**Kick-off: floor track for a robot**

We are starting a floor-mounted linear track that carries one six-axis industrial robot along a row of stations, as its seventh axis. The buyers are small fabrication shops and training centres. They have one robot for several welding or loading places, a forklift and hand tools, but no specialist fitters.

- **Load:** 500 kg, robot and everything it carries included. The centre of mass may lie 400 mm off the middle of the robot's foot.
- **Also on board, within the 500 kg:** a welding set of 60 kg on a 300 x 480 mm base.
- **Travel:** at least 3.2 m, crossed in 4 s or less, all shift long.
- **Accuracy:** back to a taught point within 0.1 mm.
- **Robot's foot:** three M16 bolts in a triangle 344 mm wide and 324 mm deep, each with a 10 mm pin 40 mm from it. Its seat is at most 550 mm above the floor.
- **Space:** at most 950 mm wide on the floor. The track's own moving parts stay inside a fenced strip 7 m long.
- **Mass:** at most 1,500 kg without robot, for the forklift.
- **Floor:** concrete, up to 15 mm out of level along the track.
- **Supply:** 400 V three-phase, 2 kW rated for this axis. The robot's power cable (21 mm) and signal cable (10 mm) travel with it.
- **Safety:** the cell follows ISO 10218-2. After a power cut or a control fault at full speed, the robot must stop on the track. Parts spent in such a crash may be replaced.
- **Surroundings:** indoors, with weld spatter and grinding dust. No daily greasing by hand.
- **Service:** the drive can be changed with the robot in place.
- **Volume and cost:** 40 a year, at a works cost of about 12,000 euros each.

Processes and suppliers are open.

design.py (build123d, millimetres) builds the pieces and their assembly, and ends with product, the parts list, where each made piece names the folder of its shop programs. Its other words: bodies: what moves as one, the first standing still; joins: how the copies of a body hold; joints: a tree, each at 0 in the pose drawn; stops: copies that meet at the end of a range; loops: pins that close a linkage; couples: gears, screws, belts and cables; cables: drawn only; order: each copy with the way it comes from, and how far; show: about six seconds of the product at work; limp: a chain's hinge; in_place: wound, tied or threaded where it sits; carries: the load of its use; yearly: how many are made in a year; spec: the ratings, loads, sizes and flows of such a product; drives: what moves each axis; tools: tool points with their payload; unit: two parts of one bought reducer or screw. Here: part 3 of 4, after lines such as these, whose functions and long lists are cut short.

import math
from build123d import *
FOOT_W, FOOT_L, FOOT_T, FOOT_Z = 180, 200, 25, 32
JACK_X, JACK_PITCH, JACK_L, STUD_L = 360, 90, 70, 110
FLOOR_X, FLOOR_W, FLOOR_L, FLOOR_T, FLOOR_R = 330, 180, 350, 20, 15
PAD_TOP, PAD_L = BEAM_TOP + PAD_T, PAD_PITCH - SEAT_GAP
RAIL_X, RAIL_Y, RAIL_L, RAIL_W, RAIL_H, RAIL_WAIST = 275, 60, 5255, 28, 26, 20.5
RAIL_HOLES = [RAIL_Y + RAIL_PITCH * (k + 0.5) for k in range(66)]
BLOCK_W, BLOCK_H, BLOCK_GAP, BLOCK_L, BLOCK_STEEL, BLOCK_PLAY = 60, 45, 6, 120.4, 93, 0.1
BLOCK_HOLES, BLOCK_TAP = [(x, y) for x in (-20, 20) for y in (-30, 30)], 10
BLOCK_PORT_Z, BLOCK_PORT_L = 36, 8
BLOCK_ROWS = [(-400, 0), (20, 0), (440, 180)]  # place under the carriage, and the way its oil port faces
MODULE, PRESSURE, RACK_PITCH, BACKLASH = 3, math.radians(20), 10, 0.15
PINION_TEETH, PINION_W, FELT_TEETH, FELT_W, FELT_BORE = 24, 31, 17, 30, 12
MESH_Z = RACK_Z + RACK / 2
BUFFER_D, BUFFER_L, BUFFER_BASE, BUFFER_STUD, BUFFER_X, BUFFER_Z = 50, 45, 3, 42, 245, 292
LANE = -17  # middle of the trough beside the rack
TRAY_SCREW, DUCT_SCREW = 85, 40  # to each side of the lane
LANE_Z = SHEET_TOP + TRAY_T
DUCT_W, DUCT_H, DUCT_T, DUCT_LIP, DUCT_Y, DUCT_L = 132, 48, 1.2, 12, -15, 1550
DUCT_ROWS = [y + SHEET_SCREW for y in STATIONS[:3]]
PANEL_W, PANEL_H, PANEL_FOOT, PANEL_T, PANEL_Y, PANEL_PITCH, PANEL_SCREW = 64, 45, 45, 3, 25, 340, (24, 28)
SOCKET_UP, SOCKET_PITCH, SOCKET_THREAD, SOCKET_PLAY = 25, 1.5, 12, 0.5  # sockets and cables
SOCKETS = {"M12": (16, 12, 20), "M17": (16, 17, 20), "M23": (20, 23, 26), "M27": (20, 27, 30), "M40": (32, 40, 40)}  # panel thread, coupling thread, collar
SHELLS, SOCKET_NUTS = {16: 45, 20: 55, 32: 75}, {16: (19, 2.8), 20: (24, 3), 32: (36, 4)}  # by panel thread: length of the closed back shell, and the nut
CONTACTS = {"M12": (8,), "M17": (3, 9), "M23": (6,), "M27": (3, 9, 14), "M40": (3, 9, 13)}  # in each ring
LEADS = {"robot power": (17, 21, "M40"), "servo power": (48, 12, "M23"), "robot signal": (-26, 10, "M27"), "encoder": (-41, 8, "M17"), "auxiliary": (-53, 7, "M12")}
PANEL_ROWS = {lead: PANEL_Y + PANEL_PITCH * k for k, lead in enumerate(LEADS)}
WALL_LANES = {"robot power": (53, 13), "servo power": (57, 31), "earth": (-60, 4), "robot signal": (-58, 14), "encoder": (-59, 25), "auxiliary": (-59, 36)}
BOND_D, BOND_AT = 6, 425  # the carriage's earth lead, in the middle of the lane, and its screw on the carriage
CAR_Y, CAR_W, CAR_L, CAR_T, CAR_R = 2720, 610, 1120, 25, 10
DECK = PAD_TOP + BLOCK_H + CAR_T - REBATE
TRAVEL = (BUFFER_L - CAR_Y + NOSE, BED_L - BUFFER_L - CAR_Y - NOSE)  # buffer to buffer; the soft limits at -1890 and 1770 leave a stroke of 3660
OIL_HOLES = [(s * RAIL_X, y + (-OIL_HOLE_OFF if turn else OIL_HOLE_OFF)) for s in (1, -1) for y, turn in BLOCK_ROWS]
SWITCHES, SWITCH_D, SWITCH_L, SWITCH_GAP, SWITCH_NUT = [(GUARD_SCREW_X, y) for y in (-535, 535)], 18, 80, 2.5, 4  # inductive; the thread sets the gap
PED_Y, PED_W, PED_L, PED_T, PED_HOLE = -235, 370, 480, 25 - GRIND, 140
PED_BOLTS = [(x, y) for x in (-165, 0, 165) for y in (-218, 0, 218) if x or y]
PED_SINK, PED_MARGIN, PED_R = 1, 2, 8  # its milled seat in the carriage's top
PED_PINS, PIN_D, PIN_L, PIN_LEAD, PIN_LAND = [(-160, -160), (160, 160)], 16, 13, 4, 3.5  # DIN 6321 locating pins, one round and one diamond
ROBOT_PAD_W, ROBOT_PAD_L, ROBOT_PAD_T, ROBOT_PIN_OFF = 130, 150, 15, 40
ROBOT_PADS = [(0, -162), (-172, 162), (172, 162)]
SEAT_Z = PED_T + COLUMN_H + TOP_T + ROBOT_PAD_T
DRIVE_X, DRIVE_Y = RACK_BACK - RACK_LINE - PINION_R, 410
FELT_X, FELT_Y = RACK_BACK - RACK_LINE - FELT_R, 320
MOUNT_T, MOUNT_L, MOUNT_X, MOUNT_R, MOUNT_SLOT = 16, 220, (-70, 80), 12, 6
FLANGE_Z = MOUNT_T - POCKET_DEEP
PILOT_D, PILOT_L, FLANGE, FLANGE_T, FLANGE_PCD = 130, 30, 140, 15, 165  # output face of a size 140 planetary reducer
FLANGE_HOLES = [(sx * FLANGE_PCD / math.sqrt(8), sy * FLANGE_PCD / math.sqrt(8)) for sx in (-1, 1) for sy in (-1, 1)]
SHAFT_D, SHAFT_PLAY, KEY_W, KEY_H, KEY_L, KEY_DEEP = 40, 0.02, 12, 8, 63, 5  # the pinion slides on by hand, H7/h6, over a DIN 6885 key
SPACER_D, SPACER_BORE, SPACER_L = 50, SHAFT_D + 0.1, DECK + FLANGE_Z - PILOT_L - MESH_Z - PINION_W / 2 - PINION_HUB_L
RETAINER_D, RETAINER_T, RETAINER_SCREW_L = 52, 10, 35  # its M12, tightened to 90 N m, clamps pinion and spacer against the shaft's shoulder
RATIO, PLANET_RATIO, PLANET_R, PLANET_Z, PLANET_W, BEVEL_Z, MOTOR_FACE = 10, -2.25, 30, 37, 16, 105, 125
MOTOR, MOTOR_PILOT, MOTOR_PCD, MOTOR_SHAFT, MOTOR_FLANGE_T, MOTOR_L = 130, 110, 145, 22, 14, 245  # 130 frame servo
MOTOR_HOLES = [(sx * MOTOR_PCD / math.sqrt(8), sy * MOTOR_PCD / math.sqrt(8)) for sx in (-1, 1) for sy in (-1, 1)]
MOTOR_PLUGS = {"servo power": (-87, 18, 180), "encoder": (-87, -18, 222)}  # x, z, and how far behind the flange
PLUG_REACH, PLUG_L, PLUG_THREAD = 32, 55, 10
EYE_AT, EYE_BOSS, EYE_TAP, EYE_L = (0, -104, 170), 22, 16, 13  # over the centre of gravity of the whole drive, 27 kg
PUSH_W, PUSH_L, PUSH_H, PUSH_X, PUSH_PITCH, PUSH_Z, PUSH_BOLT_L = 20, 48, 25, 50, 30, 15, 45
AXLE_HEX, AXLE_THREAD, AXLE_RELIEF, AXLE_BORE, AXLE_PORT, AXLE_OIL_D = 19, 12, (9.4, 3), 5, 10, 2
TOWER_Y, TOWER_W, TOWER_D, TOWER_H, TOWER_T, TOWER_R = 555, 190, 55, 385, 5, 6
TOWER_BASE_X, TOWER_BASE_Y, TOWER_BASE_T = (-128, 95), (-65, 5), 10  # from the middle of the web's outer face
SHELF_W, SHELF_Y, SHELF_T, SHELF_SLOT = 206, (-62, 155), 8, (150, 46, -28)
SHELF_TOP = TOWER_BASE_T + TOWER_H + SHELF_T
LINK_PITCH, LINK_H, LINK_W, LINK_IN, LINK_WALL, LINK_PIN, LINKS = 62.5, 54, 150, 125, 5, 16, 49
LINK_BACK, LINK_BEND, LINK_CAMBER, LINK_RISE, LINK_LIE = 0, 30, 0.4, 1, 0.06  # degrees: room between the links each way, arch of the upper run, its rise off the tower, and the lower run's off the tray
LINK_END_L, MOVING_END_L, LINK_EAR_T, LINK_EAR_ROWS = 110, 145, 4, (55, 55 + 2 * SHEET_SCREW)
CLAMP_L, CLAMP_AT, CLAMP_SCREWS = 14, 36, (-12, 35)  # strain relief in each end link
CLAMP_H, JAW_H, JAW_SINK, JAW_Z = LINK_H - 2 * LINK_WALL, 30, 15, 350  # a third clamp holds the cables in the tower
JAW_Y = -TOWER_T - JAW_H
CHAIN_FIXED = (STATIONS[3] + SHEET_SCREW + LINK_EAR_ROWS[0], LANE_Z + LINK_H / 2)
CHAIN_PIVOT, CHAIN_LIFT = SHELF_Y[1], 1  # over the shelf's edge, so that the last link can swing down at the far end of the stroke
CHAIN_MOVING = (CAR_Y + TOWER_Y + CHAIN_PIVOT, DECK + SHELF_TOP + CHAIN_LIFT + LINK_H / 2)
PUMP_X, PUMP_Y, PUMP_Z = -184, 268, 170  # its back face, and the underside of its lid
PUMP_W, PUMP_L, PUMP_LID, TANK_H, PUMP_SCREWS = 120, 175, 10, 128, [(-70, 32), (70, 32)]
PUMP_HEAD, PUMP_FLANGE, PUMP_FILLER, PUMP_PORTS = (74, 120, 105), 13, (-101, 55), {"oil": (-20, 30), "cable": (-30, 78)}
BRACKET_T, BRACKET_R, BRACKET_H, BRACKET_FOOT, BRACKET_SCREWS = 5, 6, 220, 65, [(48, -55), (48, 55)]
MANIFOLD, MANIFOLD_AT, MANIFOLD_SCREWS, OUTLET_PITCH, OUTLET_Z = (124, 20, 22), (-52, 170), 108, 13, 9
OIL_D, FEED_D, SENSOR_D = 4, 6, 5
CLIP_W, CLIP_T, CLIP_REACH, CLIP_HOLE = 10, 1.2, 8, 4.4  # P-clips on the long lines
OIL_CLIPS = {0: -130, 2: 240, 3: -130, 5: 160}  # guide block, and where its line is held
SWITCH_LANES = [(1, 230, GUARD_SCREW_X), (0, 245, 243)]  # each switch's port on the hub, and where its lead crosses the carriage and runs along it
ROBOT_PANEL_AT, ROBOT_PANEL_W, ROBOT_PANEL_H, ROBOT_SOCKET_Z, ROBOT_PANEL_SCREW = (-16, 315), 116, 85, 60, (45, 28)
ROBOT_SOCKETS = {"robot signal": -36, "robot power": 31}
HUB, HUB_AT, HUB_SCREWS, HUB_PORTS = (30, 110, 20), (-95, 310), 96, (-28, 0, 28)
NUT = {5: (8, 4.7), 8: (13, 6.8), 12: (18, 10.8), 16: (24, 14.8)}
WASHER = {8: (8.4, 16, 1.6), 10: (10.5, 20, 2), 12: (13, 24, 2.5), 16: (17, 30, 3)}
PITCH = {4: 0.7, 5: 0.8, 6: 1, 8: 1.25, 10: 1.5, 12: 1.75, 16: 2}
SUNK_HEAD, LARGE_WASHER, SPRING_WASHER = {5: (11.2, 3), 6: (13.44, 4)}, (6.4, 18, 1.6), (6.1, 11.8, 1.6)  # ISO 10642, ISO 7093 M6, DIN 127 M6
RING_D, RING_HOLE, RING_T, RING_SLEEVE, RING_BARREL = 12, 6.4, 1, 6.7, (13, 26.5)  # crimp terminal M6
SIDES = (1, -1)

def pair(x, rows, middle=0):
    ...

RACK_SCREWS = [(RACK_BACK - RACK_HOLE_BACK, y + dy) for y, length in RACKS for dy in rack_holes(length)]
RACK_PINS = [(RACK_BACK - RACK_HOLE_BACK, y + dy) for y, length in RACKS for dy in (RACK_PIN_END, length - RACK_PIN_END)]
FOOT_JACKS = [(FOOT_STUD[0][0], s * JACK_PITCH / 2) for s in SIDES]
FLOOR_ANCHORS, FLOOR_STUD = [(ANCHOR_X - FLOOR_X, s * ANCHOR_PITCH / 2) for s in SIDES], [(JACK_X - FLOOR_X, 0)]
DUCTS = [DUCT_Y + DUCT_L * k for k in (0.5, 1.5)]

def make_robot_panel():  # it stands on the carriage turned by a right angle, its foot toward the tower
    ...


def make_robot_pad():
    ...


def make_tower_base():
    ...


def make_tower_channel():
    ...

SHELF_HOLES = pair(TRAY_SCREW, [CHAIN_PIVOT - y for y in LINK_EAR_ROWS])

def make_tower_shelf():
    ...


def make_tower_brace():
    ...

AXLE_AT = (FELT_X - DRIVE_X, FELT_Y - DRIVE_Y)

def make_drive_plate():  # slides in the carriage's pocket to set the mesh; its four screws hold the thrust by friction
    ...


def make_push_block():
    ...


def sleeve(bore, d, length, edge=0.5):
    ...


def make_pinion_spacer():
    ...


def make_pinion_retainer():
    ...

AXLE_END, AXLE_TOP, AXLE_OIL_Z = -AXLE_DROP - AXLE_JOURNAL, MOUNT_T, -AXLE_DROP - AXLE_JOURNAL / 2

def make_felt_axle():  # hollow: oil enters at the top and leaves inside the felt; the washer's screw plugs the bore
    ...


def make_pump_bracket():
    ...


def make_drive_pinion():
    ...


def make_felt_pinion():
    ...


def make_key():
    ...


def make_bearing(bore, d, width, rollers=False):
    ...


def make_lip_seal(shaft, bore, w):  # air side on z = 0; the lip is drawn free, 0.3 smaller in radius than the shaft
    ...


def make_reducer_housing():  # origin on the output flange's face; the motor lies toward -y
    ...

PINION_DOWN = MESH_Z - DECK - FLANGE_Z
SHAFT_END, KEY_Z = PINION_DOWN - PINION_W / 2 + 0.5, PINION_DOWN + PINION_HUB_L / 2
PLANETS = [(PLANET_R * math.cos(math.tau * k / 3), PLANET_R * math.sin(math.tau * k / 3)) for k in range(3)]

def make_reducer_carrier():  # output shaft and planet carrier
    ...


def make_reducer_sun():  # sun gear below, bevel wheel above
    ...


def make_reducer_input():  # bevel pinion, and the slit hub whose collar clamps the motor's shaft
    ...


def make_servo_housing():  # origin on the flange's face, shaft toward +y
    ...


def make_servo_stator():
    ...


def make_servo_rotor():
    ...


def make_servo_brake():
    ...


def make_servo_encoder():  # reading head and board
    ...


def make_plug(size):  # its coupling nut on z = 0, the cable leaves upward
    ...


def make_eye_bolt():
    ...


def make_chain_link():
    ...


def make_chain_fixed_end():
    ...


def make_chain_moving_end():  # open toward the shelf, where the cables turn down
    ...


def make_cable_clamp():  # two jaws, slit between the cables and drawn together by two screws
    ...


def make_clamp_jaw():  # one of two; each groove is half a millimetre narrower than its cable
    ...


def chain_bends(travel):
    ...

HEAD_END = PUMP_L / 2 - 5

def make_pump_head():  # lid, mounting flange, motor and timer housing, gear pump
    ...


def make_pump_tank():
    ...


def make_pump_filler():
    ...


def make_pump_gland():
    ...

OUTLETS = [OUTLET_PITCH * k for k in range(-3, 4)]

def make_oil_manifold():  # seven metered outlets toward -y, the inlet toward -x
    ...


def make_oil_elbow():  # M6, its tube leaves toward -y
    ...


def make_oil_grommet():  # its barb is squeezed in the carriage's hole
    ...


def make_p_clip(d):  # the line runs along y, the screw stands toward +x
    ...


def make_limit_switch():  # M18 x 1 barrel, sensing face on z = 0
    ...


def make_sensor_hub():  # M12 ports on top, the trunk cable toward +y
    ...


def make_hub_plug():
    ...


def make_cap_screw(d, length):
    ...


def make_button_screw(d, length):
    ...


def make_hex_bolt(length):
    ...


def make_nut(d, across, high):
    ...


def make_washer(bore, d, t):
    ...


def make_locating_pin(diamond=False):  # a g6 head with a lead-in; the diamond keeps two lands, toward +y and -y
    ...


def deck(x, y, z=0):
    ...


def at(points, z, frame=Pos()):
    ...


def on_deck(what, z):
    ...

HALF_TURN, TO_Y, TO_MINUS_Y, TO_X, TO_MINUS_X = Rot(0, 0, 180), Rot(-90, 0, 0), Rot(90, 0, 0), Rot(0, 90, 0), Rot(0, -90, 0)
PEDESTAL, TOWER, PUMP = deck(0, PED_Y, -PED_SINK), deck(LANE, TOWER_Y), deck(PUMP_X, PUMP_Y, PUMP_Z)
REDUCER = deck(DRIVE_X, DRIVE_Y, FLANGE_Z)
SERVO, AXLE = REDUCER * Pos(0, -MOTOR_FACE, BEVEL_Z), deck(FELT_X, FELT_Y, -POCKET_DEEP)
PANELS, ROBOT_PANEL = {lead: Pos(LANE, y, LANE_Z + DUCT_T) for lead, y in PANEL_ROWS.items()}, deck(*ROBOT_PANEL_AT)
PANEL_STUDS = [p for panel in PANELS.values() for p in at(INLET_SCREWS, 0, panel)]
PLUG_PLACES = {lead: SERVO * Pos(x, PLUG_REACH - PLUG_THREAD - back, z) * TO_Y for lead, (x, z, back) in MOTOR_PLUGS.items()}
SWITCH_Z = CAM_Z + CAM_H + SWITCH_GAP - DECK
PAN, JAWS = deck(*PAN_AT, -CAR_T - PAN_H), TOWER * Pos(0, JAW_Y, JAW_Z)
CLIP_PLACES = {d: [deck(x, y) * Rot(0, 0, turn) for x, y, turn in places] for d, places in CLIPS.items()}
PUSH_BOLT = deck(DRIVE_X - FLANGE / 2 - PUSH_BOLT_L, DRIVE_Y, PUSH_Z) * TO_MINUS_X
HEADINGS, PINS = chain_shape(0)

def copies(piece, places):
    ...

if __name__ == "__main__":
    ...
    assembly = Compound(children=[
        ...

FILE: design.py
        *copies(make_robot_pad(), at(ROBOT_PADS, SEAT_Z - ROBOT_PAD_T, PEDESTAL)),  # Robot pad
        PEDESTAL * Pos(*PED_PINS[0]) * make_locating_pin(),  # Pedestal dowel-1
        PEDESTAL * Pos(*PED_PINS[1]) * Rot(0, 0, 45) * make_locating_pin(diamond=True),  # Pedestal diamond pin-1
        *copies(make_washer(*WASHER[16]), at(PED_BOLTS, PED_T, PEDESTAL)),  # Pedestal washer
        *copies(make_cap_screw(16, 50), at(PED_BOLTS, PED_T + WASHER[16][2], PEDESTAL)),  # Pedestal bolt
        TOWER * make_tower_base(),  # Tower base-1
        TOWER * Pos(0, 0, TOWER_BASE_T + TOWER_H / 2) * TO_MINUS_Y * make_tower_channel(),  # Tower channel-1
        TOWER * Pos(0, 0, SHELF_TOP - SHELF_T) * make_tower_shelf(),  # Tower shelf-1
        TOWER * Pos(-SHELF_T / 2, 0, SHELF_TOP - SHELF_T) * Rot(0, 90, 90) * make_tower_brace(),  # Tower brace-1
        *copies(make_cap_screw(8, 25), on_deck("tower", TOWER_BASE_T)),  # Tower screw
        *copies(make_clamp_jaw(), [JAWS * TO_Y, JAWS * TO_MINUS_Y]),  # Clamp jaw
        *copies(make_cap_screw(5, 50), [JAWS * TO_MINUS_Y * Pos(x, 0, JAW_H - JAW_SINK) for x in CLAMP_SCREWS]),  # Jaw screw
        REDUCER * Pos(0, 0, -MOUNT_T) * make_drive_plate(),  # Drive plate-1
        *copies(make_washer(*WASHER[10]), on_deck("drive", FLANGE_Z)),  # Drive plate washer
        *copies(make_cap_screw(10, 30), on_deck("drive", FLANGE_Z + WASHER[10][2])),  # Drive plate screw
        deck(PUSH_X, DRIVE_Y) * make_push_block(),  # Push block-1
        *copies(make_cap_screw(6, 40), on_deck("push", PUSH_H)),  # Push block screw
        PUSH_BOLT * make_hex_bolt(PUSH_BOLT_L),  # Mesh screw-1
        deck(PUSH_X + PUSH_W / 2, DRIVE_Y, PUSH_Z) * TO_X * make_nut(8, *NUT[8]),  # Mesh nut-1
        REDUCER * make_reducer_housing(),  # Reducer housing-1
        REDUCER * make_reducer_carrier(),  # Reducer carrier-1
        *copies(sleeve(16, 47, PLANET_W), at(PLANETS, PLANET_Z, REDUCER)),  # Reducer planet
        REDUCER * make_reducer_sun(),  # Reducer sun-1
        REDUCER * Pos(0, 0, BEVEL_Z) * TO_X * make_reducer_input(),  # Reducer input-1
        *copies(make_bearing(50, 80, 20, rollers=True), [REDUCER * Rot(180, 0, 0), REDUCER * Pos(0, 0, 6)]),  # Reducer output bearing
        REDUCER * Pos(0, 0, 58) * make_bearing(20, 42, 12),  # Reducer sun bearing-1
        REDUCER * Pos(0, -61, BEVEL_Z) * TO_Y * make_bearing(30, 62, 16),  # Reducer input bearing-1
        REDUCER * Pos(0, 0, -PILOT_L) * make_lip_seal(50, 80, 8),  # Reducer seal-1
        *copies(make_cap_screw(10, 30), at(FLANGE_HOLES, FLANGE_T, REDUCER)),  # Reducer screw
        REDUCER * Pos(*EYE_AT) * make_eye_bolt(),  # Lifting eye-1
        REDUCER * Pos(0, 0, -PILOT_L - SPACER_L) * make_pinion_spacer(),  # Pinion spacer-1
        REDUCER * Pos(0, 0, KEY_Z) * make_key(),  # Pinion key-1
        REDUCER * Pos(0, 0, PINION_DOWN) * make_drive_pinion(),  # Drive pinion-1
        REDUCER * Pos(0, 0, PINION_DOWN - PINION_W / 2 - RETAINER_T) * make_pinion_retainer(),  # Pinion retainer-1
        REDUCER * Pos(0, 0, PINION_DOWN - PINION_W / 2 - RETAINER_T) * Rot(180, 0, 0) * make_cap_screw(12, RETAINER_SCREW_L),  # Pinion screw-1
        SERVO * make_servo_housing(),  # Servo housing-1
        SERVO * make_servo_stator(),  # Servo stator-1
        SERVO * make_servo_rotor(),  # Servo rotor-1
        SERVO * Pos(0, -22, 0) * TO_Y * make_bearing(25, 52, 15),  # Servo front bearing-1
        SERVO * Pos(0, -150, 0) * TO_Y * make_bearing(20, 47, 14),  # Servo rear bearing-1
        SERVO * TO_MINUS_Y * make_lip_seal(25, 40, 6),  # Servo seal-1
        SERVO * make_servo_brake(),  # Servo brake-1
        SERVO * make_servo_encoder(),  # Servo encoder-1
        *copies(make_cap_screw(8, 25), [SERVO * Pos(x, -MOTOR_FLANGE_T, z) * TO_MINUS_Y for x, z in MOTOR_HOLES]),  # Servo screw
        PLUG_PLACES["servo power"] * make_plug("M23"),  # Servo power plug-1
        PLUG_PLACES["encoder"] * make_plug("M17"),  # Encoder plug-1
        AXLE * make_felt_axle(),  # Felt axle-1
        Pos(FELT_X, CAR_Y + FELT_Y, MESH_Z) * make_felt_pinion(),  # Felt pinion-1
        AXLE * Pos(0, 0, AXLE_END - LARGE_WASHER[2]) * make_washer(*LARGE_WASHER),  # Felt washer-1
        AXLE * Pos(0, 0, AXLE_END - LARGE_WASHER[2]) * Rot(180, 0, 0) * make_cap_screw(6, 10),  # Felt screw-1
        AXLE * Pos(0, 0, AXLE_TOP) * make_oil_elbow(),  # Oil elbow-1
        deck(PUMP_X, PUMP_Y) * make_pump_bracket(),  # Pump bracket-1
        *copies(make_cap_screw(8, 20), on_deck("pump", BRACKET_T)),  # Bracket screw
        PUMP * make_pump_head(),  # Pump head-1
        PUMP * make_pump_tank(),  # Pump tank-1
        PUMP * Pos(*PUMP_FILLER, PUMP_LID) * make_pump_filler(),  # Pump filler-1
        *copies(make_pump_gland(), [PUMP * Pos(x, HEAD_END, z) * TO_Y for x, z in PUMP_PORTS.values()]),  # Pump gland
        *copies(make_cap_screw(8, 16), [PUMP * Pos(BRACKET_T, y, z) * TO_X for y, z in PUMP_SCREWS]),  # Pump screw
        deck(*MANIFOLD_AT) * make_oil_manifold(),  # Oil manifold-1
        *copies(make_cap_screw(5, 30), on_deck("manifold", MANIFOLD[2]) + on_deck("hub", HUB[2])),  # Fitting screw
        *copies(make_oil_grommet(), at(OIL_HOLES, 0, deck(0, 0))),  # Oil grommet
        *copies(make_p_clip(OIL_D), CLIP_PLACES[OIL_D]),  # Oil line clip
        *copies(make_p_clip(SENSOR_D), CLIP_PLACES[SENSOR_D]),  # Lead clip
        *copies(make_button_screw(4, 8), on_deck("clips", 2 * CLIP_T)),  # Clip screw
        deck(*HUB_AT) * make_sensor_hub(),  # Sensor hub-1
        *copies(make_hub_plug(), at([(0, y) for y in HUB_PORTS], HUB[2], deck(*HUB_AT))),  # Hub plug
        *copies(make_limit_switch(), at(SWITCHES, SWITCH_Z, deck(0, 0))),  # Limit switch
        *copies(make_nut(SWITCH_D, 24, SWITCH_NUT), at(SWITCHES, 0, deck(0, 0))),  # Switch nut
        ROBOT_PANEL * Rot(0, 0, 90) * make_robot_panel(),  # Robot panel-1
        *copies(make_cap_screw(6, 16), on_deck("panel", PANEL_T)),  # Robot panel screw
        Pos(LANE, *CHAIN_FIXED) * make_chain_fixed_end(),  # Chain fixed end-1
        *copies(make_chain_link(), [Pos(LANE, *pin) * Rot(heading, 0, 0) for pin, heading in zip(PINS, HEADINGS)]),  # Chain link
        Pos(LANE, *CHAIN_MOVING) * Rot(180, 0, 0) * make_chain_moving_end(),  # Chain moving end-1
        *copies(make_cable_clamp(), [Pos(LANE, y - CLAMP_AT, z) for y, z in (CHAIN_FIXED, CHAIN_MOVING)]),  # Cable clamp
        *copies(make_cap_screw(6, 16), at(pair(TRAY_SCREW, [CHAIN_FIXED[0] - y for y in LINK_EAR_ROWS], LANE), LANE_Z + LINK_EAR_T)),  # Fixed end screw
        *copies(make_cap_screw(6, 12), at(SHELF_HOLES, SHELF_TOP + LINK_EAR_T, TOWER)),  # Moving end screw
    ])


# ---------------------------------------------------------------- product
GREY, LACQUERED, BLACK, BRIGHT, GALVANISED = "#a9aeb3 paint", "#a08f45 paint", "blackened steel", "zinc steel", "zinc steel"
STEEL = "mild steel S235"
REDUCER_NAME = "right-angle planetary reducer, size 140, 10:1, 200 N m, with clamp hub"
SERVO_NAME = "AC servo motor, 130 frame, 400 V 2 kW, 3000 rpm, 6.4 N m, with 24 V spring-applied brake of 16 N m, absolute encoder and PTC thermal protector in the winding"
GUIDE_NAME = f"profile rail and carriage 30, long, {RAIL_L} long, 47.3 kN, three carriages a rail"

RACK_NAME = "helical rack set, module 3, hardened 52 HRC and ground: racks 29 x 29, five of 1000 and one of 250, keyed pinion of 24 teeth with a long hub, felt oiling pinion of 17"
PUMP_NAME = "electric oil lubricator 24 V 20 W, 2 litres, with timer and level switch"
CHAIN_NAME = "cable chain, closed, 35 x 125, pitch 62.5, R250, with end links and strain relief clamps"
BUFFER_NAME = "polyurethane buffer 50 x 45, 90 Shore A, with M12 stud; 330 J and 30 kN at 22 of stroke"


def every(piece, count, first=1):
    return [f"{piece}-{k}" for k in range(first, first + count)]


def made(name, finish=GREY, material=STEEL, **more):
    return {name: {"folder": name.lower().replace(" ", "_"), "material": material, "finish": finish, **more}}


def bought(name, sold_as, finish, material=None, grams=None, **more):
    return {name: {"bought": sold_as, "finish": finish, **({"material": material, "grams": grams} if material else {}), **more}}


def thread(d, start, end, male=False, pitch=None):
    return {"male": male, "d": d, "pitch": pitch or PITCH[d], "from": list(start), "to": list(end)}


def socket(name, size, contacts, rating, grams):
    sold_as = f"circular panel connector {size}, {sum(CONTACTS[size])} {contacts}, keyed, {rating}, with closed back shell and cord grip, IP67"
    return bought(name, sold_as, "black plastic", "zinc", grams, threads=[thread(SOCKETS[size][0], (0, 0, 0), (0, 0, -SOCKET_THREAD), True, SOCKET_PITCH)])


def socket_nut(name, d, grams):
    across, t = SOCKET_NUTS[d]
    return bought(name, f"thin panel nut M{d}x{SOCKET_PITCH}, hexagon {across}, {t} thick, brass", "nickel", "brass", grams,
        threads=[thread(d, (0, 0, 0), (0, 0, t), pitch=SOCKET_PITCH)])


def locked_screw(name, d, length, grams):
    return bought(name, f"socket cap screw M{d} x {length}, 12.9, with pre-applied locking and sealing adhesive to DIN 267-27", BLACK, "steel", grams,
        threads=[thread(d, (0, 0, 0), (0, 0, -length), True)])


def put(names, way=(0, 0, 1), travel=100):
    return {"put": [names] if isinstance(names, str) else names, "from": list(way), "travel": travel}


def welds(ones, others):
    return [[a, b, "weld"] for a, b in zip(ones, others)]


def route(corners, d, body="carriage"):
    """Points and directions along straight runs that are joined by bends of 3.3 diameters, on the carriage or, in the duct, on the bed."""
    origin = Vector(0, CAR_Y, DECK) if body == "carriage" else Vector(LANE, 0, LANE_Z + DUCT_T)
    corners = [origin + Vector(corner) for corner in corners]
    ways = [(b - a).normalized() for a, b in zip(corners, corners[1:])]
    points = [(corners[0], ways[0])]
    for corner, before, after in zip(corners[1:], ways, ways[1:]):
        back = 3.3 * d * math.tan(math.radians(before.get_angle(after)) / 2)
        points += [(corner - before * back, before), (corner + after * back, after)]
    return [[body, list(p), list(way)] for p, way in points + [(corners[-1], ways[-1])]]


def on_carriage(place, x=0, y=0, z=0):
    return tuple((place * Pos(x, y, z)).position - Vector(0, CAR_Y, DECK))


def main_lead(lead, tower_x, ending, finish):
    """From its socket or terminal, along the duct's wall, through the chain, down the tower, and on to its end."""
    if lead in LEADS:
        (x, d, size), up, step = LEADS[lead], SOCKET_UP, 120
        y0 = PANEL_ROWS[lead] + SHELLS[SOCKETS[size][0]]
    else:
        x, d, y0, up, step = 0, BOND_D, DUCT_ROWS[0] + RING_BARREL[1], RING_SLEEVE / 2, 45
    (wall_x, wall_z), high = WALL_LANES[lead], CHAIN_FIXED[1] - LANE_Z - DUCT_T
    start = route([(0, y0, up), (0, y0 + 2 * d, up), (wall_x, y0 + 2 * d + step, wall_z), (wall_x, DUCTS[1] - 500, wall_z), (x, DUCTS[1], high),
        (x, CHAIN_FIXED[0] - CLAMP_AT, high)], d, "bed")
    x, top, y = LANE + x, CHAIN_MOVING[1] - DECK, TOWER_Y + JAW_Y
    links = [[f"link {k + 1}", [x, (a[0] + b[0]) / 2, (a[1] + b[1]) / 2], [0, (b[0] - a[0]) / LINK_PITCH, (b[1] - a[1]) / LINK_PITCH]]
             for k, (a, b) in enumerate(zip(PINS, PINS[1:]))]
    down = [(x, TOWER_Y + CHAIN_PIVOT - CLAMP_AT, top), (x, y, top), (x, y, JAW_Z - 25), (tower_x, y, JAW_Z - 125), (tower_x, y, ending[0][2])]
    return {"d": d, "finish": finish, "through": start + links + route(down + ending, d)}


def oil_line(outlet, lane, block):
    x, (hx, hy), z = MANIFOLD_AT[0] + OUTLETS[outlet], OIL_HOLES[block], PAD_TOP + BLOCK_PORT_Z - DECK
    row, turn = BLOCK_ROWS[block % 3]
    along = [(x, hy, OUTLET_Z)] if lane is None else [(x, lane, OUTLET_Z), (hx, lane, OUTLET_Z)]
    if block in OIL_CLIPS:
        way, low = math.copysign(1, hy - lane), CLIP_T + OIL_D / 2
        along += [(hx, OIL_CLIPS[block] + s * way * CLIP_W, low) for s in (-1, 1)] + [(hx, hy - 4 * way * CLIP_W, OUTLET_Z)]
    port = row + (BLOCK_L / 2 + BLOCK_PORT_L) * (-1 if turn else 1)
    return route([(x, OUTLET_Y, OUTLET_Z), *along, (hx, hy, OUTLET_Z), (hx, hy, z), (hx, port, z)], OIL_D)


def switch_lead(switch):
    (port, lane_y, lane_x), (sx, sy), low, top = SWITCH_LANES[switch], SWITCHES[switch], CLIP_T + SENSOR_D / 2, SWITCH_Z + SWITCH_L + 20
    x, y, high, rise = HUB_AT[0], HUB_AT[1] + HUB_PORTS[port], HUB_TOP + 20 + 10 * port, sy - math.copysign(50, sy)
    return route([(x, y, HUB_TOP), (x, y, high), (x, lane_y, high), (x, lane_y, low), (lane_x, lane_y, low), (lane_x, rise, low),
        (lane_x, rise, top + 20), (sx, sy, top + 20), (sx, sy, top)], SENSOR_D)


def pump_lead(port, lane_y, high):
    (x, y), end = (HUB_AT[0], HUB_AT[1] + HUB_PORTS[port]), GLAND_END["cable"]
    return route([(x, y, HUB_TOP), (x, y, high), (x, lane_y, high), (end[0], lane_y, high), (end[0], lane_y, end[2]), end], SENSOR_D)


def feed_line(lane_y, lane_x, low):
    x, _, z = GLAND_END["oil"]
    return route([GLAND_END["oil"], (x, lane_y, z), (x, lane_y, low), (lane_x, lane_y, low), (lane_x, *OIL_INLET[1:]), OIL_INLET], FEED_D)


def felt_line(outlet, lane, rise):
    x = MANIFOLD_AT[0] + OUTLETS[outlet]
    return route([(x, OUTLET_Y, OUTLET_Z), (x, lane, OUTLET_Z), (FELT_X, lane, OUTLET_Z), (FELT_X, rise[0], OUTLET_Z), (FELT_X, rise[1], ELBOW_END[2]), ELBOW_END], OIL_D)


def show(marks, seconds=0.104):
    drawn, steps = chain_bends(0), []
    for a, b in zip(marks, marks[1:]):
        way = 1 if b > a else -1
        for n in range(a + way, b + way, way):
            travel, ramp = 2 * LINK_PITCH * n, min(abs(n - a), abs(b - n) + 1, 4)
            bends = {f"chain {k + 1}": round(now - was, 4) for k, (now, was) in enumerate(zip(chain_bends(travel), drawn)) if k not in (0, LINKS - 7)}
            steps.append({"move": {"track": travel, **bends}, "seconds": round(seconds * math.sqrt(4 / ramp), 3), "steady": True})
    return steps


OUTLET_Y, HUB_TOP = MANIFOLD_AT[1] - MANIFOLD[1] / 2 - 12, HUB[2] + 34
GLAND_END = {name: on_carriage(PUMP, x, HEAD_END + 22, z) for name, (x, z) in PUMP_PORTS.items()}
PLUG_END = {lead: on_carriage(place, z=PLUG_L) for lead, place in PLUG_PLACES.items()}
SOCKET_END = {lead: on_carriage(ROBOT_PANEL, x, SHELLS[SOCKETS[LEADS[lead][2]][0]], ROBOT_SOCKET_Z) for lead, x in ROBOT_SOCKETS.items()}
HUB_END, ELBOW_END = (HUB_AT[0] + 8, HUB_AT[1] + HUB[1] / 2 + 10, HUB[2] / 2), on_carriage(AXLE, 0, -17, AXLE_TOP + 12)
OIL_LINES = [(0, 130, 5), (1, None, 4), (2, 75, 3), (3, 75, 0), (4, None, 1), (5, 118, 2)]  # outlet, lane across the carriage, guide block
BOND_END = [(LANE, y, z) for y, z in ((484, 16), (466, RING_SLEEVE / 2), (BOND_AT + RING_BARREL[1], RING_SLEEVE / 2))]
OIL_INLET = (MANIFOLD_AT[0] - MANIFOLD[0] / 2 - 12, MANIFOLD_AT[1], MANIFOLD[2] / 2)

REDUCER_CASE = ["Reducer housing-1", *every("Reducer output bearing", 2), "Reducer sun bearing-1", "Reducer input bearing-1", "Reducer seal-1"]
REDUCER_GEARS = ["Reducer carrier-1", *every("Reducer planet", 3), "Reducer sun-1", "Reducer input-1"]
SERVO_CASE = [f"Servo {part}-1" for part in ("housing", "stator", "front bearing", "rear bearing", "seal", "brake", "encoder")]
PUMP_PARTS = ["Pump head-1", "Pump tank-1", "Pump filler-1", *every("Pump gland", 2)]
PEDESTAL_PARTS = ["Pedestal base-1", "Pedestal column-1", *every("Pedestal rib", 8), "Pedestal top-1", *every("Robot pad", 3)]
TOWER_PARTS = [f"Tower {part}-1" for part in ("base", "channel", "shelf", "brace")]
RIDERS = {
    "Guide block": 6, "Guide end cap": 12, "Carriage plate": 1, "Block screw": 24, "Striker": 4, "Striker screw": 8, "Set stop": 2, "Set stop screw": 4,
    "Pedestal dowel": 1, "Pedestal diamond pin": 1, "Lifting eye": 1, "Pedestal washer": 8, "Pedestal bolt": 8, "Tower screw": 4,
    "Drive plate": 1, "Drive plate washer": 4, "Drive plate screw": 4, "Push block": 1, "Push block screw": 2, "Mesh screw": 1, "Mesh nut": 1,
    "Reducer screw": 4, "Servo screw": 4, "Servo power plug": 1, "Encoder plug": 1, "Felt axle": 1, "Felt washer": 1, "Felt screw": 1, "Oil elbow": 1,
    "Pump bracket": 1, "Bracket screw": 2, "Pump screw": 2, "Oil manifold": 1, "Fitting screw": 4, "Sensor hub": 1, "Hub plug": 3, "Limit switch": 2,
    "Switch nut": 2, "Robot panel": 1, "Robot panel screw": 2, "Chain moving end": 1, "Moving end screw": 4, "Robot signal socket": 1, "Robot power socket": 1,
    "Pinion guard": 1, "Guard skirt": 1, "Pinion guard screw": 2, "Clamp jaw": 2, "Jaw screw": 2, "Oil grommet": 6, "Oil line clip": 4, "Lead clip": 6, "Clip screw": 10,
}
ROBOT_SOCKET_NUTS, BOND_PARTS = ["Power socket nut-3", "Robot socket nut-2"], ["Bond terminal", "Bond washer", "Bond screw"]
RACK_SEATS, INLET_PANELS = ["Short rack seat-1", *every("Rack seat", 2)], ["Base panel-1", *every("Middle panel", 2), *every("Small panel", 2)]
NEAR, FAR, LEFT, RIGHT, DOWN = (0, -1, 0), (0, 1, 0), (-1, 0, 0), (1, 0, 0), (0, 0, -1)
BEAM_OF_FOOT = [f"Side beam-{1 + k // 6}" for k in range(12)]
BENDS = chain_bends(0)
PINION_AT = [DRIVE_X, CAR_Y + DRIVE_Y, MESH_Z]


def both_ends(piece, count, travel, inward=False):
    return [put(every(piece, count), FAR if inward else NEAR, travel), put(every(piece, count, count + 1), NEAR if inward else FAR, travel)]


def under_pedestal(piece, lift):
    """In from the side, between the ribs, then down."""
    ways = [(math.copysign(150, x), 0) if x else (0, math.copysign(60, y)) for x, y in PED_BOLTS]
    return [{"put": [copy], "path": [[0, 0, lift], [*way, 0], [0, 0, 300]]} for copy, way in zip(every(piece, len(ways)), ways)]


def spin(name, on, at, axis=(0, 0, 1)):
    return {"name": name, "type": "hinge", "on": on, "moves": name, "at": list(at), "axis": list(axis)}


product = {
    "name": "Floor linear track, seventh axis for an industrial robot",
    "yearly": 40,
    "pieces": {
        **made("Side beam"), **made("Beam cap"), **made("Cross member"), **made("Floor ledge"), **made("End sill"), **made("Sill cap"), **made("Cover bearer"),
        **made("Earth lug"),
        **made("Master pad", LACQUERED), **made("Second pad", LACQUERED), **made("Short rack seat", LACQUERED), **made("Rack seat", LACQUERED),
        **made("Foot plate", threads=[thread(16, (x, y, FOOT_T), (x, y, 0)) for x, y in FOOT_JACKS]), **made("Foot gusset"),
        **made("Floor plate", "#1e1c1c paint", threads=[thread(16, (x, y, FLOOR_T), (x, y, 0)) for x, y in FLOOR_STUD]),
        **made("End plate", material="structural steel S355"), **made("Cover cleat", BRIGHT), **made("Striker", BLACK),
        **made("Limit cam", BRIGHT), **made("Rack guard", "#b9bbbf paint", "steel DC01"),
        **made("Tread plate", "#a9a6a4 paint", "steel DC01"), **made("Floor sheet", GREY, "steel DC01"), **made("End cover", GREY, "steel DC01"),
        **made("Chain tray", GREY, "steel DC01"), **made("Middle tray", GREY, "steel DC01"), **made("Far tray", GREY, "steel DC01"),
        **made("Duct", GALVANISED, "galvanised steel DX51D"), **made("Duct lid", GALVANISED, "galvanised steel DX51D"),
        **made("Duct shim", GALVANISED, "galvanised steel DX51D"),
        **made("Base panel", "#161616 paint"), **made("Middle panel", "#161616 paint"), **made("Small panel", "#161616 paint"), **made("Robot panel"),
        **made("Carriage plate", threads=[thread(SWITCH_D, (x, y, 0), (x, y, -CAR_T), pitch=1) for x, y in SWITCHES]),
        **made("Set stop"), **made("Pedestal base"), **made("Pedestal column"), **made("Pedestal rib"), **made("Pedestal top"), **made("Robot pad", "#7d7448 paint"),
        **made("Tower base"), **made("Tower channel"), **made("Tower shelf"), **made("Tower brace"),
        **made("Drive plate", BLACK, threads=[thread(AXLE_THREAD, (*AXLE_AT, MOUNT_T), (*AXLE_AT, 0))]),
        **made("Push block", BLACK, threads=[thread(8, (PUSH_W / 2, 0, PUSH_Z), (-PUSH_W / 2, 0, PUSH_Z))]),
        **made("Pinion spacer", BLACK, "steel C45"), **made("Pinion retainer", BLACK, "steel C45"),
        **made("Felt axle", BRIGHT, "free-cutting steel 11SMnPb30", threads=[thread(AXLE_THREAD, (0, 0, AXLE_TOP), (0, 0, AXLE_RELIEF[1]), True)]),
        **made("Pump bracket"), **made("Pinion guard", GREY, "steel DC01"), **made("Guard skirt"),
        **bought("Guide rail", GUIDE_NAME, "ground steel", "bearing steel", 23700),
        **bought("Guide block", GUIDE_NAME, "ground steel", "bearing steel", 1080, threads=[thread(8, (x, y, BLOCK_H), (x, y, BLOCK_H - BLOCK_TAP)) for x, y in BLOCK_HOLES]),
        **bought("Guide end cap", GUIDE_NAME, "black plastic", "acetal (POM)", 40),
        **bought("Rail cap", "rail hole cap C8", "#1f8a50 plastic", "acetal (POM)", 0.7),
        **bought("Rack", RACK_NAME, BLACK, "steel C45", 5600), **bought("Short rack", RACK_NAME, BLACK, "steel C45", 1400),
        **bought("Drive pinion", RACK_NAME, "ground steel", "case-hardening steel 16MnCr5", 1210), **bought("Felt pinion", RACK_NAME, "#d8cfae felt", "felt", 30),
        **bought("Pinion key", f"parallel key DIN6885 A {KEY_W} x {KEY_H} x {KEY_L}, steel C45", "steel", "steel C45", 45),
        **bought("Buffer", BUFFER_NAME, "#d4152e plastic", "TPU", 95),
        **bought("Buffer stud", BUFFER_NAME, BRIGHT, "steel", 80, threads=[thread(12, (0, 0, 0), (0, 0, -BUFFER_STUD), True)]),
        **bought("Reducer housing", REDUCER_NAME, "#c3c6ca paint", "aluminium", 6200,
            threads=[thread(8, (x, -MOTOR_FACE, BEVEL_Z + z), (x, 15 - MOTOR_FACE, BEVEL_Z + z)) for x, z in MOTOR_HOLES]
            + [thread(8, EYE_AT, (*EYE_AT[:2], EYE_AT[2] - EYE_TAP))]),
        **bought("Lifting eye", "eye bolt DIN580 M8, 140 kg, steel C15E, zinc-plated", BRIGHT, "steel", 50, threads=[thread(8, (0, 0, 0), (0, 0, -EYE_L), True)]),
        **bought("Reducer carrier", REDUCER_NAME, "ground steel", "steel", 2300, threads=[thread(12, (0, 0, SHAFT_END), (0, 0, SHAFT_END + 28))]),
        **bought("Reducer planet", REDUCER_NAME, "ground steel", "steel", 190), **bought("Reducer sun", REDUCER_NAME, "ground steel", "steel", 260),
        **bought("Reducer input", REDUCER_NAME, "ground steel", "steel", 750),
        **bought("Reducer output bearing", REDUCER_NAME, "ground steel", "bearing steel", 370),
        **bought("Reducer sun bearing", REDUCER_NAME, "ground steel", "bearing steel", 69),
        **bought("Reducer input bearing", REDUCER_NAME, "ground steel", "bearing steel", 200), **bought("Reducer seal", REDUCER_NAME, "black rubber", "rubber NBR", 30),
        **bought("Servo housing", SERVO_NAME, "#2a2b2e paint", "aluminium", 2700,
            threads=[thread(SOCKETS[LEADS[lead][2]][1], (x, PLUG_REACH - back, z), (x, PLUG_REACH - PLUG_THREAD - back, z), True, 1)
                     for lead, (x, z, back) in MOTOR_PLUGS.items()]),
        **bought("Servo stator", SERVO_NAME, "copper", "electrical steel", 4300), **bought("Servo rotor", SERVO_NAME, "ground steel", "steel", 2600),
        **bought("Servo front bearing", SERVO_NAME, "ground steel", "bearing steel", 130),
        **bought("Servo rear bearing", SERVO_NAME, "ground steel", "bearing steel", 105), **bought("Servo seal", SERVO_NAME, "black rubber", "rubber NBR", 8),
        **bought("Servo brake", SERVO_NAME, BLACK, "steel", 1400), **bought("Servo encoder", SERVO_NAME, "#1d6b3a plastic", "FR4", 70),
        **bought("Servo power plug", "circular cable plug M23, 6 pins, keyed, 630 V 28 A", "nickel", "zinc", 120,
            threads=[thread(23, (0, 0, 0), (0, 0, PLUG_THREAD), pitch=1)]),
        **bought("Encoder plug", "circular cable plug M17, 12 pins, keyed, shielded, 60 V 3 A", "nickel", "zinc", 60,
            threads=[thread(17, (0, 0, 0), (0, 0, PLUG_THREAD), pitch=1)]),
        **socket("Robot power inlet", "M40", "pins", "500 V 16 A", 260), **socket("Robot power socket", "M40", "female contacts", "500 V 16 A", 260),
        **socket("Robot signal inlet", "M27", "pins", "shielded, 60 V 3 A", 110), **socket("Robot signal socket", "M27", "female contacts", "shielded, 60 V 3 A", 110),
        **socket("Power socket", "M23", "pins", "630 V 28 A", 100), **socket("Signal socket", "M17", "pins", "shielded, 60 V 3 A", 55),
        **socket("Auxiliary socket", "M12", "pins", "30 V 2 A", 40),
        **socket_nut("Signal socket nut", 16, 2.6), **socket_nut("Power socket nut", 20, 4.6), **socket_nut("Robot socket nut", 32, 11),
        **bought("Bond terminal", "insulated ring lug M6 for a 6 mm2 lead, cranked to lie flat", "tin", "copper", 2),
        **bought("Bond washer", "spring lock washer M6, DIN 127 B, 6.1 x 11.8 x 1.6", BRIGHT, "steel", 0.9),
        **bought("Oil grommet", "push-in rubber grommet for a 10 mm hole, bore 7, oil-proof", "black rubber", "rubber NBR", 0.7),
        **bought("Oil line clip", "nylon P-clip 4 mm, 10 wide, M4, black", "black plastic", "PA6", 0.6),
        **bought("Lead clip", "nylon P-clip 5 mm, 10 wide, M4, black", "black plastic", "PA6", 0.6),
        **bought("Sensor hub", "passive M12 distribution box, 3 ports of two signals, 24 V 2 A", "#3a3c40 plastic", "PBT-GF30", 110,
            threads=[thread(12, (0, y, HUB[2]), (0, y, HUB[2] - 9), pitch=1) for y in HUB_PORTS]),
        **bought("Hub plug", "moulded cable plug M12, 4 pins, keyed, 30 V 4 A", "black plastic", "TPU", 12, threads=[thread(12, (0, 0, 0), (0, 0, -8), True, 1)]),
        **bought("Limit switch", "fail-safe inductive proximity switch M18, 5 mm flush, two self-tested outputs that open over steel, 24 V 30 mA", "#1b1d20 plastic", "brass", 110,
            threads=[thread(SWITCH_D, (0, 0, 0), (0, 0, SWITCH_L), True, 1)]),
        **bought("Switch nut", "thin panel nut M18x1, hexagon 24, 4 thick, brass", BLACK, "brass", 8, threads=[thread(SWITCH_D, (0, 0, 0), (0, 0, SWITCH_NUT), pitch=1)]),
        **bought("Pump head", PUMP_NAME, "#a6a6ae paint", "aluminium", 2600, threads=[thread(8, (0, y, z), (1 - PUMP_FLANGE, y, z)) for y, z in PUMP_SCREWS]),
        **bought("Pump tank", PUMP_NAME, "#c08a3a plastic", "PC", 1700), **bought("Pump filler", PUMP_NAME, "#f0701a plastic", "PP", 10),
        **bought("Pump gland", PUMP_NAME, "black plastic", "PA6", 8),
        **bought("Oil manifold", "metering piston distributor, 7 outlets for 4 mm tube", "brass", "brass", 430),
        **bought("Oil elbow", "compression elbow M6 for 4 mm oil tube", "brass", "brass", 12, threads=[thread(6, (0, 0, 0), (0, 0, -5), True)]),
        **bought("Chain link", CHAIN_NAME, "#232326 plastic", "PA6-GF30", 150), **bought("Chain fixed end", CHAIN_NAME, "#232326 plastic", "PA6-GF30", 330),
        **bought("Chain moving end", CHAIN_NAME, "#232326 plastic", "PA6-GF30", 360),
        **bought("Cable clamp", CHAIN_NAME, "#232326 plastic", "PA6-GF30", 100),
        **bought("Clamp jaw", "strain relief jaw, 125 wide, for six cables", "#232326 plastic", "PA6-GF30", 60),
        **{name: {"bought": size, "finish": BLACK} for name, size in {
            "Lock nut": "ISO4032 M16", "Hold-down stud": f"ROD M16x{STUD_L}", "Hold-down washer": "ISO7089 M16", "Hold-down nut": "ISO4032 M16",
            "Rail screw": "ISO4762 M8x25", "Rack screw": "ISO4762 M8x35", "Guard screw": "ISO7380 M5x10", "Cam screw": "ISO10642 M5x25", "End bolt": "ISO4762 M16x40",
            "Striker screw": "ISO10642 M6x16",
            "Cover screw": "ISO7380 M5x10", "Block screw": "ISO4762 M8x20", "Pedestal washer": "ISO7089 M16", "Pedestal bolt": "ISO4762 M16x50",
            "Tower screw": "ISO4762 M8x25", "Set stop screw": "ISO4762 M6x16",
            "Drive plate washer": "ISO7089 M10", "Drive plate screw": "ISO4762 M10x30", "Push block screw": "ISO4762 M6x40", "Mesh screw": f"ISO4017 M8x{PUSH_BOLT_L}",
            "Mesh nut": "ISO4032 M8",
            "Reducer screw": "ISO4762 M10x30", "Servo screw": "ISO4762 M8x25", "Pinion guard screw": "ISO4762 M6x12", "Jaw screw": "ISO4762 M5x50",
            "Bracket screw": "ISO4762 M8x20", "Pump screw": "ISO4762 M8x16", "Clip screw": "ISO7380 M4x8",
            "Fitting screw": "ISO4762 M5x30", "Robot panel screw": "ISO4762 M6x16", "Fixed end screw": "ISO4762 M6x16", "Moving end screw": "ISO4762 M6x12"}.items()},
        **{name: {"bought": size, "finish": BRIGHT} for name, size in {
            "Buffer washer": "ISO7089 M12", "Buffer nut": "ISO4032 M12", "Floor screw": "ISO7380 M6x12", "Duct screw": "ISO7380 M6x16",
            "Cleat screw": "ISO7380 M6x16", "Panel stud": "STUD M5x12", "Panel stud nut": "ISO4032 M5",
            "Earth screw": "ISO4017 M8x12", "Earth washer": "ISO7089 M8", "Bond screw": "ISO4762 M6x16"}.items()},
        # The two screws that the pinions could undo come locked; every other screw on the carriage, and the felt's axle, goes in with medium thread locker.
        **locked_screw("Pinion screw", 12, RETAINER_SCREW_L, 46), **locked_screw("Felt screw", 6, 10, 4.7),
        **bought("Levelling screw", f"socket cap screw M16 x {JACK_L}, threaded to the head, 12.9", BLACK, "steel", 140,
            threads=[thread(16, (0, 0, 0), (0, 0, -JACK_L), True)]),
        **bought("Felt washer", "large or penny washer ISO7093 M6, 18 x 1.6, zinc steel", BRIGHT, "steel", 2.8),
        **bought("Rack dowel", "ISO2338 8x40", "ground steel"),
        **bought("Pedestal dowel", f"locating pin DIN6321 B {PIN_D} x {PIN_L}, round, hardened", "ground steel", "steel", 23),
        **bought("Pedestal diamond pin", f"locating pin DIN6321 C {PIN_D} x {PIN_L}, diamond, hardened", "ground steel", "steel", 15),
    },
    "bodies": {
        "bed": ["Side beam-1"],
        "carriage": [*[copy for piece, count in RIDERS.items() for copy in every(piece, count)],
                     *REDUCER_CASE, *SERVO_CASE, *PUMP_PARTS, *PEDESTAL_PARTS, *TOWER_PARTS, *ROBOT_SOCKET_NUTS, *[f"{part}-2" for part in BOND_PARTS], "Cable clamp-2"],
        "pinion": ["Reducer carrier-1", "Pinion spacer-1", "Pinion key-1", "Drive pinion-1", "Pinion retainer-1", "Pinion screw-1"],
        **{f"planet {k}": [f"Reducer planet-{k}"] for k in (1, 2, 3)},
        "sun": ["Reducer sun-1"], "rotor": ["Servo rotor-1", "Reducer input-1"], "felt": ["Felt pinion-1"],
        **{f"link {k + 1}": [copy] for k, copy in enumerate(every("Chain link", LINKS))},
    },
    # MAG fillet welds. Pads and rack seats are stitched along both edges, leg 5, 80 long at a pitch of 160; the beads aren't drawn
    # The bed is stress-relieved at 600 C and straightened to 3 mm before it is milled, and the pedestal is stress-relieved before its faces are finished
    "joins": [
        *welds(every("Beam cap", 4), ["Side beam-1", "Side beam-2", "Side beam-2", "Side beam-1"]),
        *[[copy, beam, "weld"] for beam in every("Side beam", 2) for copy in every("Cross member", 6) + every("End sill", 2) + every("Cover bearer", 4)],
        *welds(every("Floor ledge", 10), ["Side beam-1"] * 5 + ["Side beam-2"] * 5),
        *welds(every("Sill cap", 4), ["End sill-1"] * 2 + ["End sill-2"] * 2),
        *welds([*every("Master pad", 3), *RACK_SEATS, *every("Second pad", 3), "Earth lug-1"], ["Side beam-1"] * 6 + ["Side beam-2"] * 4),
        *welds(every("Foot gusset", 24), [beam for beam in BEAM_OF_FOOT for _ in SIDES]),
        *welds(every("Foot gusset", 24), [foot for foot in every("Foot plate", 12) for _ in SIDES]),
        *welds(every("Foot plate", 12), every("Cross member", 6) * 2),
        *welds(["Pedestal base-1", "Pedestal top-1", *every("Pedestal rib", 8)], ["Pedestal column-1"] * 10),
        *[[rib, end, "weld"] for rib in every("Pedestal rib", 8) for end in ("Pedestal base-1", "Pedestal top-1")],
        *welds(every("Robot pad", 3), ["Pedestal top-1"] * 3),
        *welds(["Tower base-1", "Tower shelf-1", "Tower brace-1", "Tower brace-1"], ["Tower channel-1"] * 3 + ["Tower shelf-1"]),
        ["Guard skirt-1", "Pinion guard-1", "weld"],
        *[[grommet, "Carriage plate-1", "press"] for grommet in every("Oil grommet", len(OIL_HOLES))],
        *[[cap, f"Guide rail-{1 + k // len(RAIL_HOLES)}", "press"] for k, cap in enumerate(every("Rail cap", 2 * len(RAIL_HOLES)))],
        *[[pin, RACK_SEATS[k // 4], "press"] for k, pin in enumerate(every("Rack dowel", len(RACK_PINS)))],
        *[[pin, "Carriage plate-1", "press"] for pin in ("Pedestal dowel-1", "Pedestal diamond pin-1")],
        *[[stud, "Duct-1", "press"] for stud in every("Panel stud", len(PANEL_STUDS))],
        *[[lid, duct, "snap"] for lid, duct in zip(every("Duct lid", 2), every("Duct", 2))],
        ["Reducer input-1", "Servo rotor-1", "clamp"],
    ],
    "joints": [
        {"name": "track", "type": "slide", "on": "bed", "moves": "carriage", "at": [RAIL_X, CAR_Y, PAD_TOP + RAIL_H / 2], "axis": [0, 1, 0], "range": list(TRAVEL)},
        spin("pinion", "carriage", PINION_AT), spin("sun", "carriage", (REDUCER * Pos(0, 0, 64)).position), spin("rotor", "carriage", SERVO.position, (0, 1, 0)),
        spin("felt", "carriage", (FELT_X, CAR_Y + FELT_Y, MESH_Z)),
        *[spin(f"planet {k + 1}", "pinion", place.position) for k, place in enumerate(at(PLANETS, PLANET_Z + PLANET_W / 2, REDUCER))],
        *[{"name": f"chain {k + 1}", "type": "hinge", "on": f"link {k}" if k else "bed", "moves": f"link {k + 1}", "at": [LANE, *PINS[k]], "axis": [1, 0, 0],
            "range": [-LINK_BACK - BENDS[k], LINK_BEND - BENDS[k]], "limp": True} for k in range(LINKS)],
    ],
    "loops": [{"between": [f"link {LINKS}", "carriage"], "at": [LANE, *CHAIN_MOVING], "axis": [1, 0, 0]}],
    # Carriage, robot and rotor count as 900 kg, 650 J at 1.2 m/s. A switch meets its cam 5 past the soft limit and 210 before the buffers, and opens the stop circuit.
    # The brake alone then stops them in 203: 48 while it closes (40 ms), 155 at 4190 N. Should that fail too, the two buffers of an end take 660 J in 22 of their
    # 38 of free stroke; their 30 kN each is the limit of the end plate's ears, so plate and buffers are renewed after such a crash. One buffer an end is listed
    "stops": [{"joint": "track", "at": TRAVEL[0], "between": ["Striker-1", "Buffer-1"]},
        {"joint": "track", "at": TRAVEL[1], "between": ["Striker-3", "Buffer-3"]}],
    "couples": [
        {"follows": "pinion", "drive": "track", "ratio": -360 / (PINION_TEETH * RACK_PITCH), "between": ["Drive pinion-1", "Rack-3"], "unit": True},
        {"follows": "felt", "drive": "track", "ratio": -360 / (FELT_TEETH * RACK_PITCH), "between": ["Felt pinion-1", "Rack-3"], "unit": True},
        {"follows": "sun", "drive": "pinion", "ratio": RATIO, "between": ["Reducer sun-1", "Reducer carrier-1"], "unit": True},
        *[{"follows": f"planet {k}", "drive": "pinion", "ratio": PLANET_RATIO, "between": [f"Reducer planet-{k}", "Reducer carrier-1"], "unit": True} for k in (1, 2, 3)],
        {"follows": "rotor", "drive": "sun", "ratio": -1, "between": ["Reducer input-1", "Reducer sun-1"], "unit": True},
    ],
    # 6.4 N m rated and 19 N m peak, times 10, at 95 %, over the pinion's radius; 3000 rpm give 1.2 m/s.
    # Speeding 800 kg and the rotor up at 2 m/s2 takes 2000 N for 0.6 s; a whole stroke takes 1070 N r.m.s.
    "drives": [{"joint": "track", "by": ["Servo stator-1", "Servo rotor-1"], "rated": 1590, "peak": 4700, "speed": 1200, "brake": True}],
    "tools": [{"on": "Robot pad-1", "at": [0, CAR_Y + PED_Y, DECK - PED_SINK + SEAT_Z], "payload_kg": 500}],
    "carries": [{"on": every("Robot pad", 3), "newtons": 4900}],
    # Supply, all from the cabinet, in at the duct's mouth, to the closed, keyed inlets under its first lid; its two-channel stop circuit takes the drive's torque off and drops the brake:
    #   400 V from the servo drive, behind a 10 A breaker, 5 A rated, 15 A peak -> "servo power", 4 x 2.5 mm2 with earth -> stator
    #   24 V from the drive's brake output, fused 2 A, 0.9 A -> a 1 mm2 pair in "servo power" -> brake
    #   5 V from the drive's feedback input, 0.2 A -> "encoder", shielded pairs -> encoder and the winding's PTC, which trips the drive
    #   24 V from the PLC, fused 2 A -> "auxiliary", 8 x 0.5 mm2 -> sensor hub -> both limit switches (two channels each, to the stop circuit), pump (PLC output, 0.9 A) and its level switch
    #   the six drives in the robot's own controller, 400 V, 16 A a phase at most -> "robot power", 25 x 1.5 mm2: 18 phases, 6 brake cores, earth -> M40 outlet on the carriage
    #   its feedback inputs, 24 V -> "robot signal", 13 shielded pairs -> M27 outlet on the carriage; the robot's short link cables plug into the two outlets
    #   the shop's earth -> the lug on the bed -> a screw of its own in the first cross member -> 6 mm2 through the chain -> a screw of its own in the carriage
    "cables": [
        main_lead("servo power", PLUG_END["servo power"][0], [PLUG_END["servo power"]], "#2b2b2e rubber"),
        main_lead("encoder", -72, [(-72, 460, 125), (PLUG_END["encoder"][0], 330, PLUG_END["encoder"][2]), PLUG_END["encoder"]], "#55585c rubber"),
        *[main_lead(lead, end[0], [end], "#55585c rubber") for lead, end in SOCKET_END.items()],
        main_lead("auxiliary", -94, [(-94, 465, 34), (HUB_END[0], 410, HUB_END[2]), HUB_END], "#55585c rubber"),
        main_lead("earth", LANE, BOND_END, "#9aa52e plastic"),
        *[{"d": SENSOR_D, "finish": "#55585c rubber", "through": switch_lead(switch)} for switch in (0, 1)],
        {"d": SENSOR_D, "finish": "black rubber", "through": pump_lead(2, 412, 80)},
        {"d": FEED_D, "finish": "#c9c4b4 plastic", "through": feed_line(396, -158, 30)},
        *[{"d": OIL_D, "finish": "#b8624a plastic", "through": oil_line(*line)} for line in OIL_LINES],
        {"d": OIL_D, "finish": "#b8624a plastic", "through": felt_line(6, 132, (190, 240))},
    ],
    "order": [
        put(every("Floor plate", 12)),
        {"group": "bed", "steps": [
            put(every("Side beam", 2)), *both_ends("Beam cap", 2, 40), put(every("Cross member", 6), DOWN), put(every("Floor ledge", 10), travel=150),
            put(every("Cover bearer", 4), DOWN),
            put(every("End sill", 2), DOWN), put(["Sill cap-1", "Sill cap-4"], RIGHT, 20), put(["Sill cap-2", "Sill cap-3"], LEFT, 20), put("Earth lug-1"),
            put(every("Foot gusset", 12), RIGHT, 120), put(every("Foot gusset", 12, 13), LEFT, 120), put(every("Foot plate", 12), DOWN),
            *[put(seat, LEFT, 40) for seat in RACK_SEATS], *[put([f"Master pad-{k}", f"Second pad-{k}"]) for k in (1, 2, 3)]]},
        put("@bed", travel=300),
        put(every("Lock nut", 24), travel=120), put(every("Levelling screw", 24), travel=150), put(every("Hold-down stud", 12), travel=170),
        put(every("Hold-down washer", 12), travel=120), put(every("Hold-down nut", 12), travel=120),
        put("Earth washer-1", NEAR, 20), put("Earth screw-1", NEAR, 20),
        put(every("Guide rail", 2)), put(every("Rail screw", 2 * len(RAIL_HOLES))), put(every("Rail cap", 2 * len(RAIL_HOLES))),
        put(["Short rack-1", "Rack-2", "Rack-4"]), put(["Rack-1", "Rack-3", "Rack-5"]), put(every("Rack screw", len(RACK_SCREWS))),
        put(every("Rack dowel", len(RACK_PINS))),
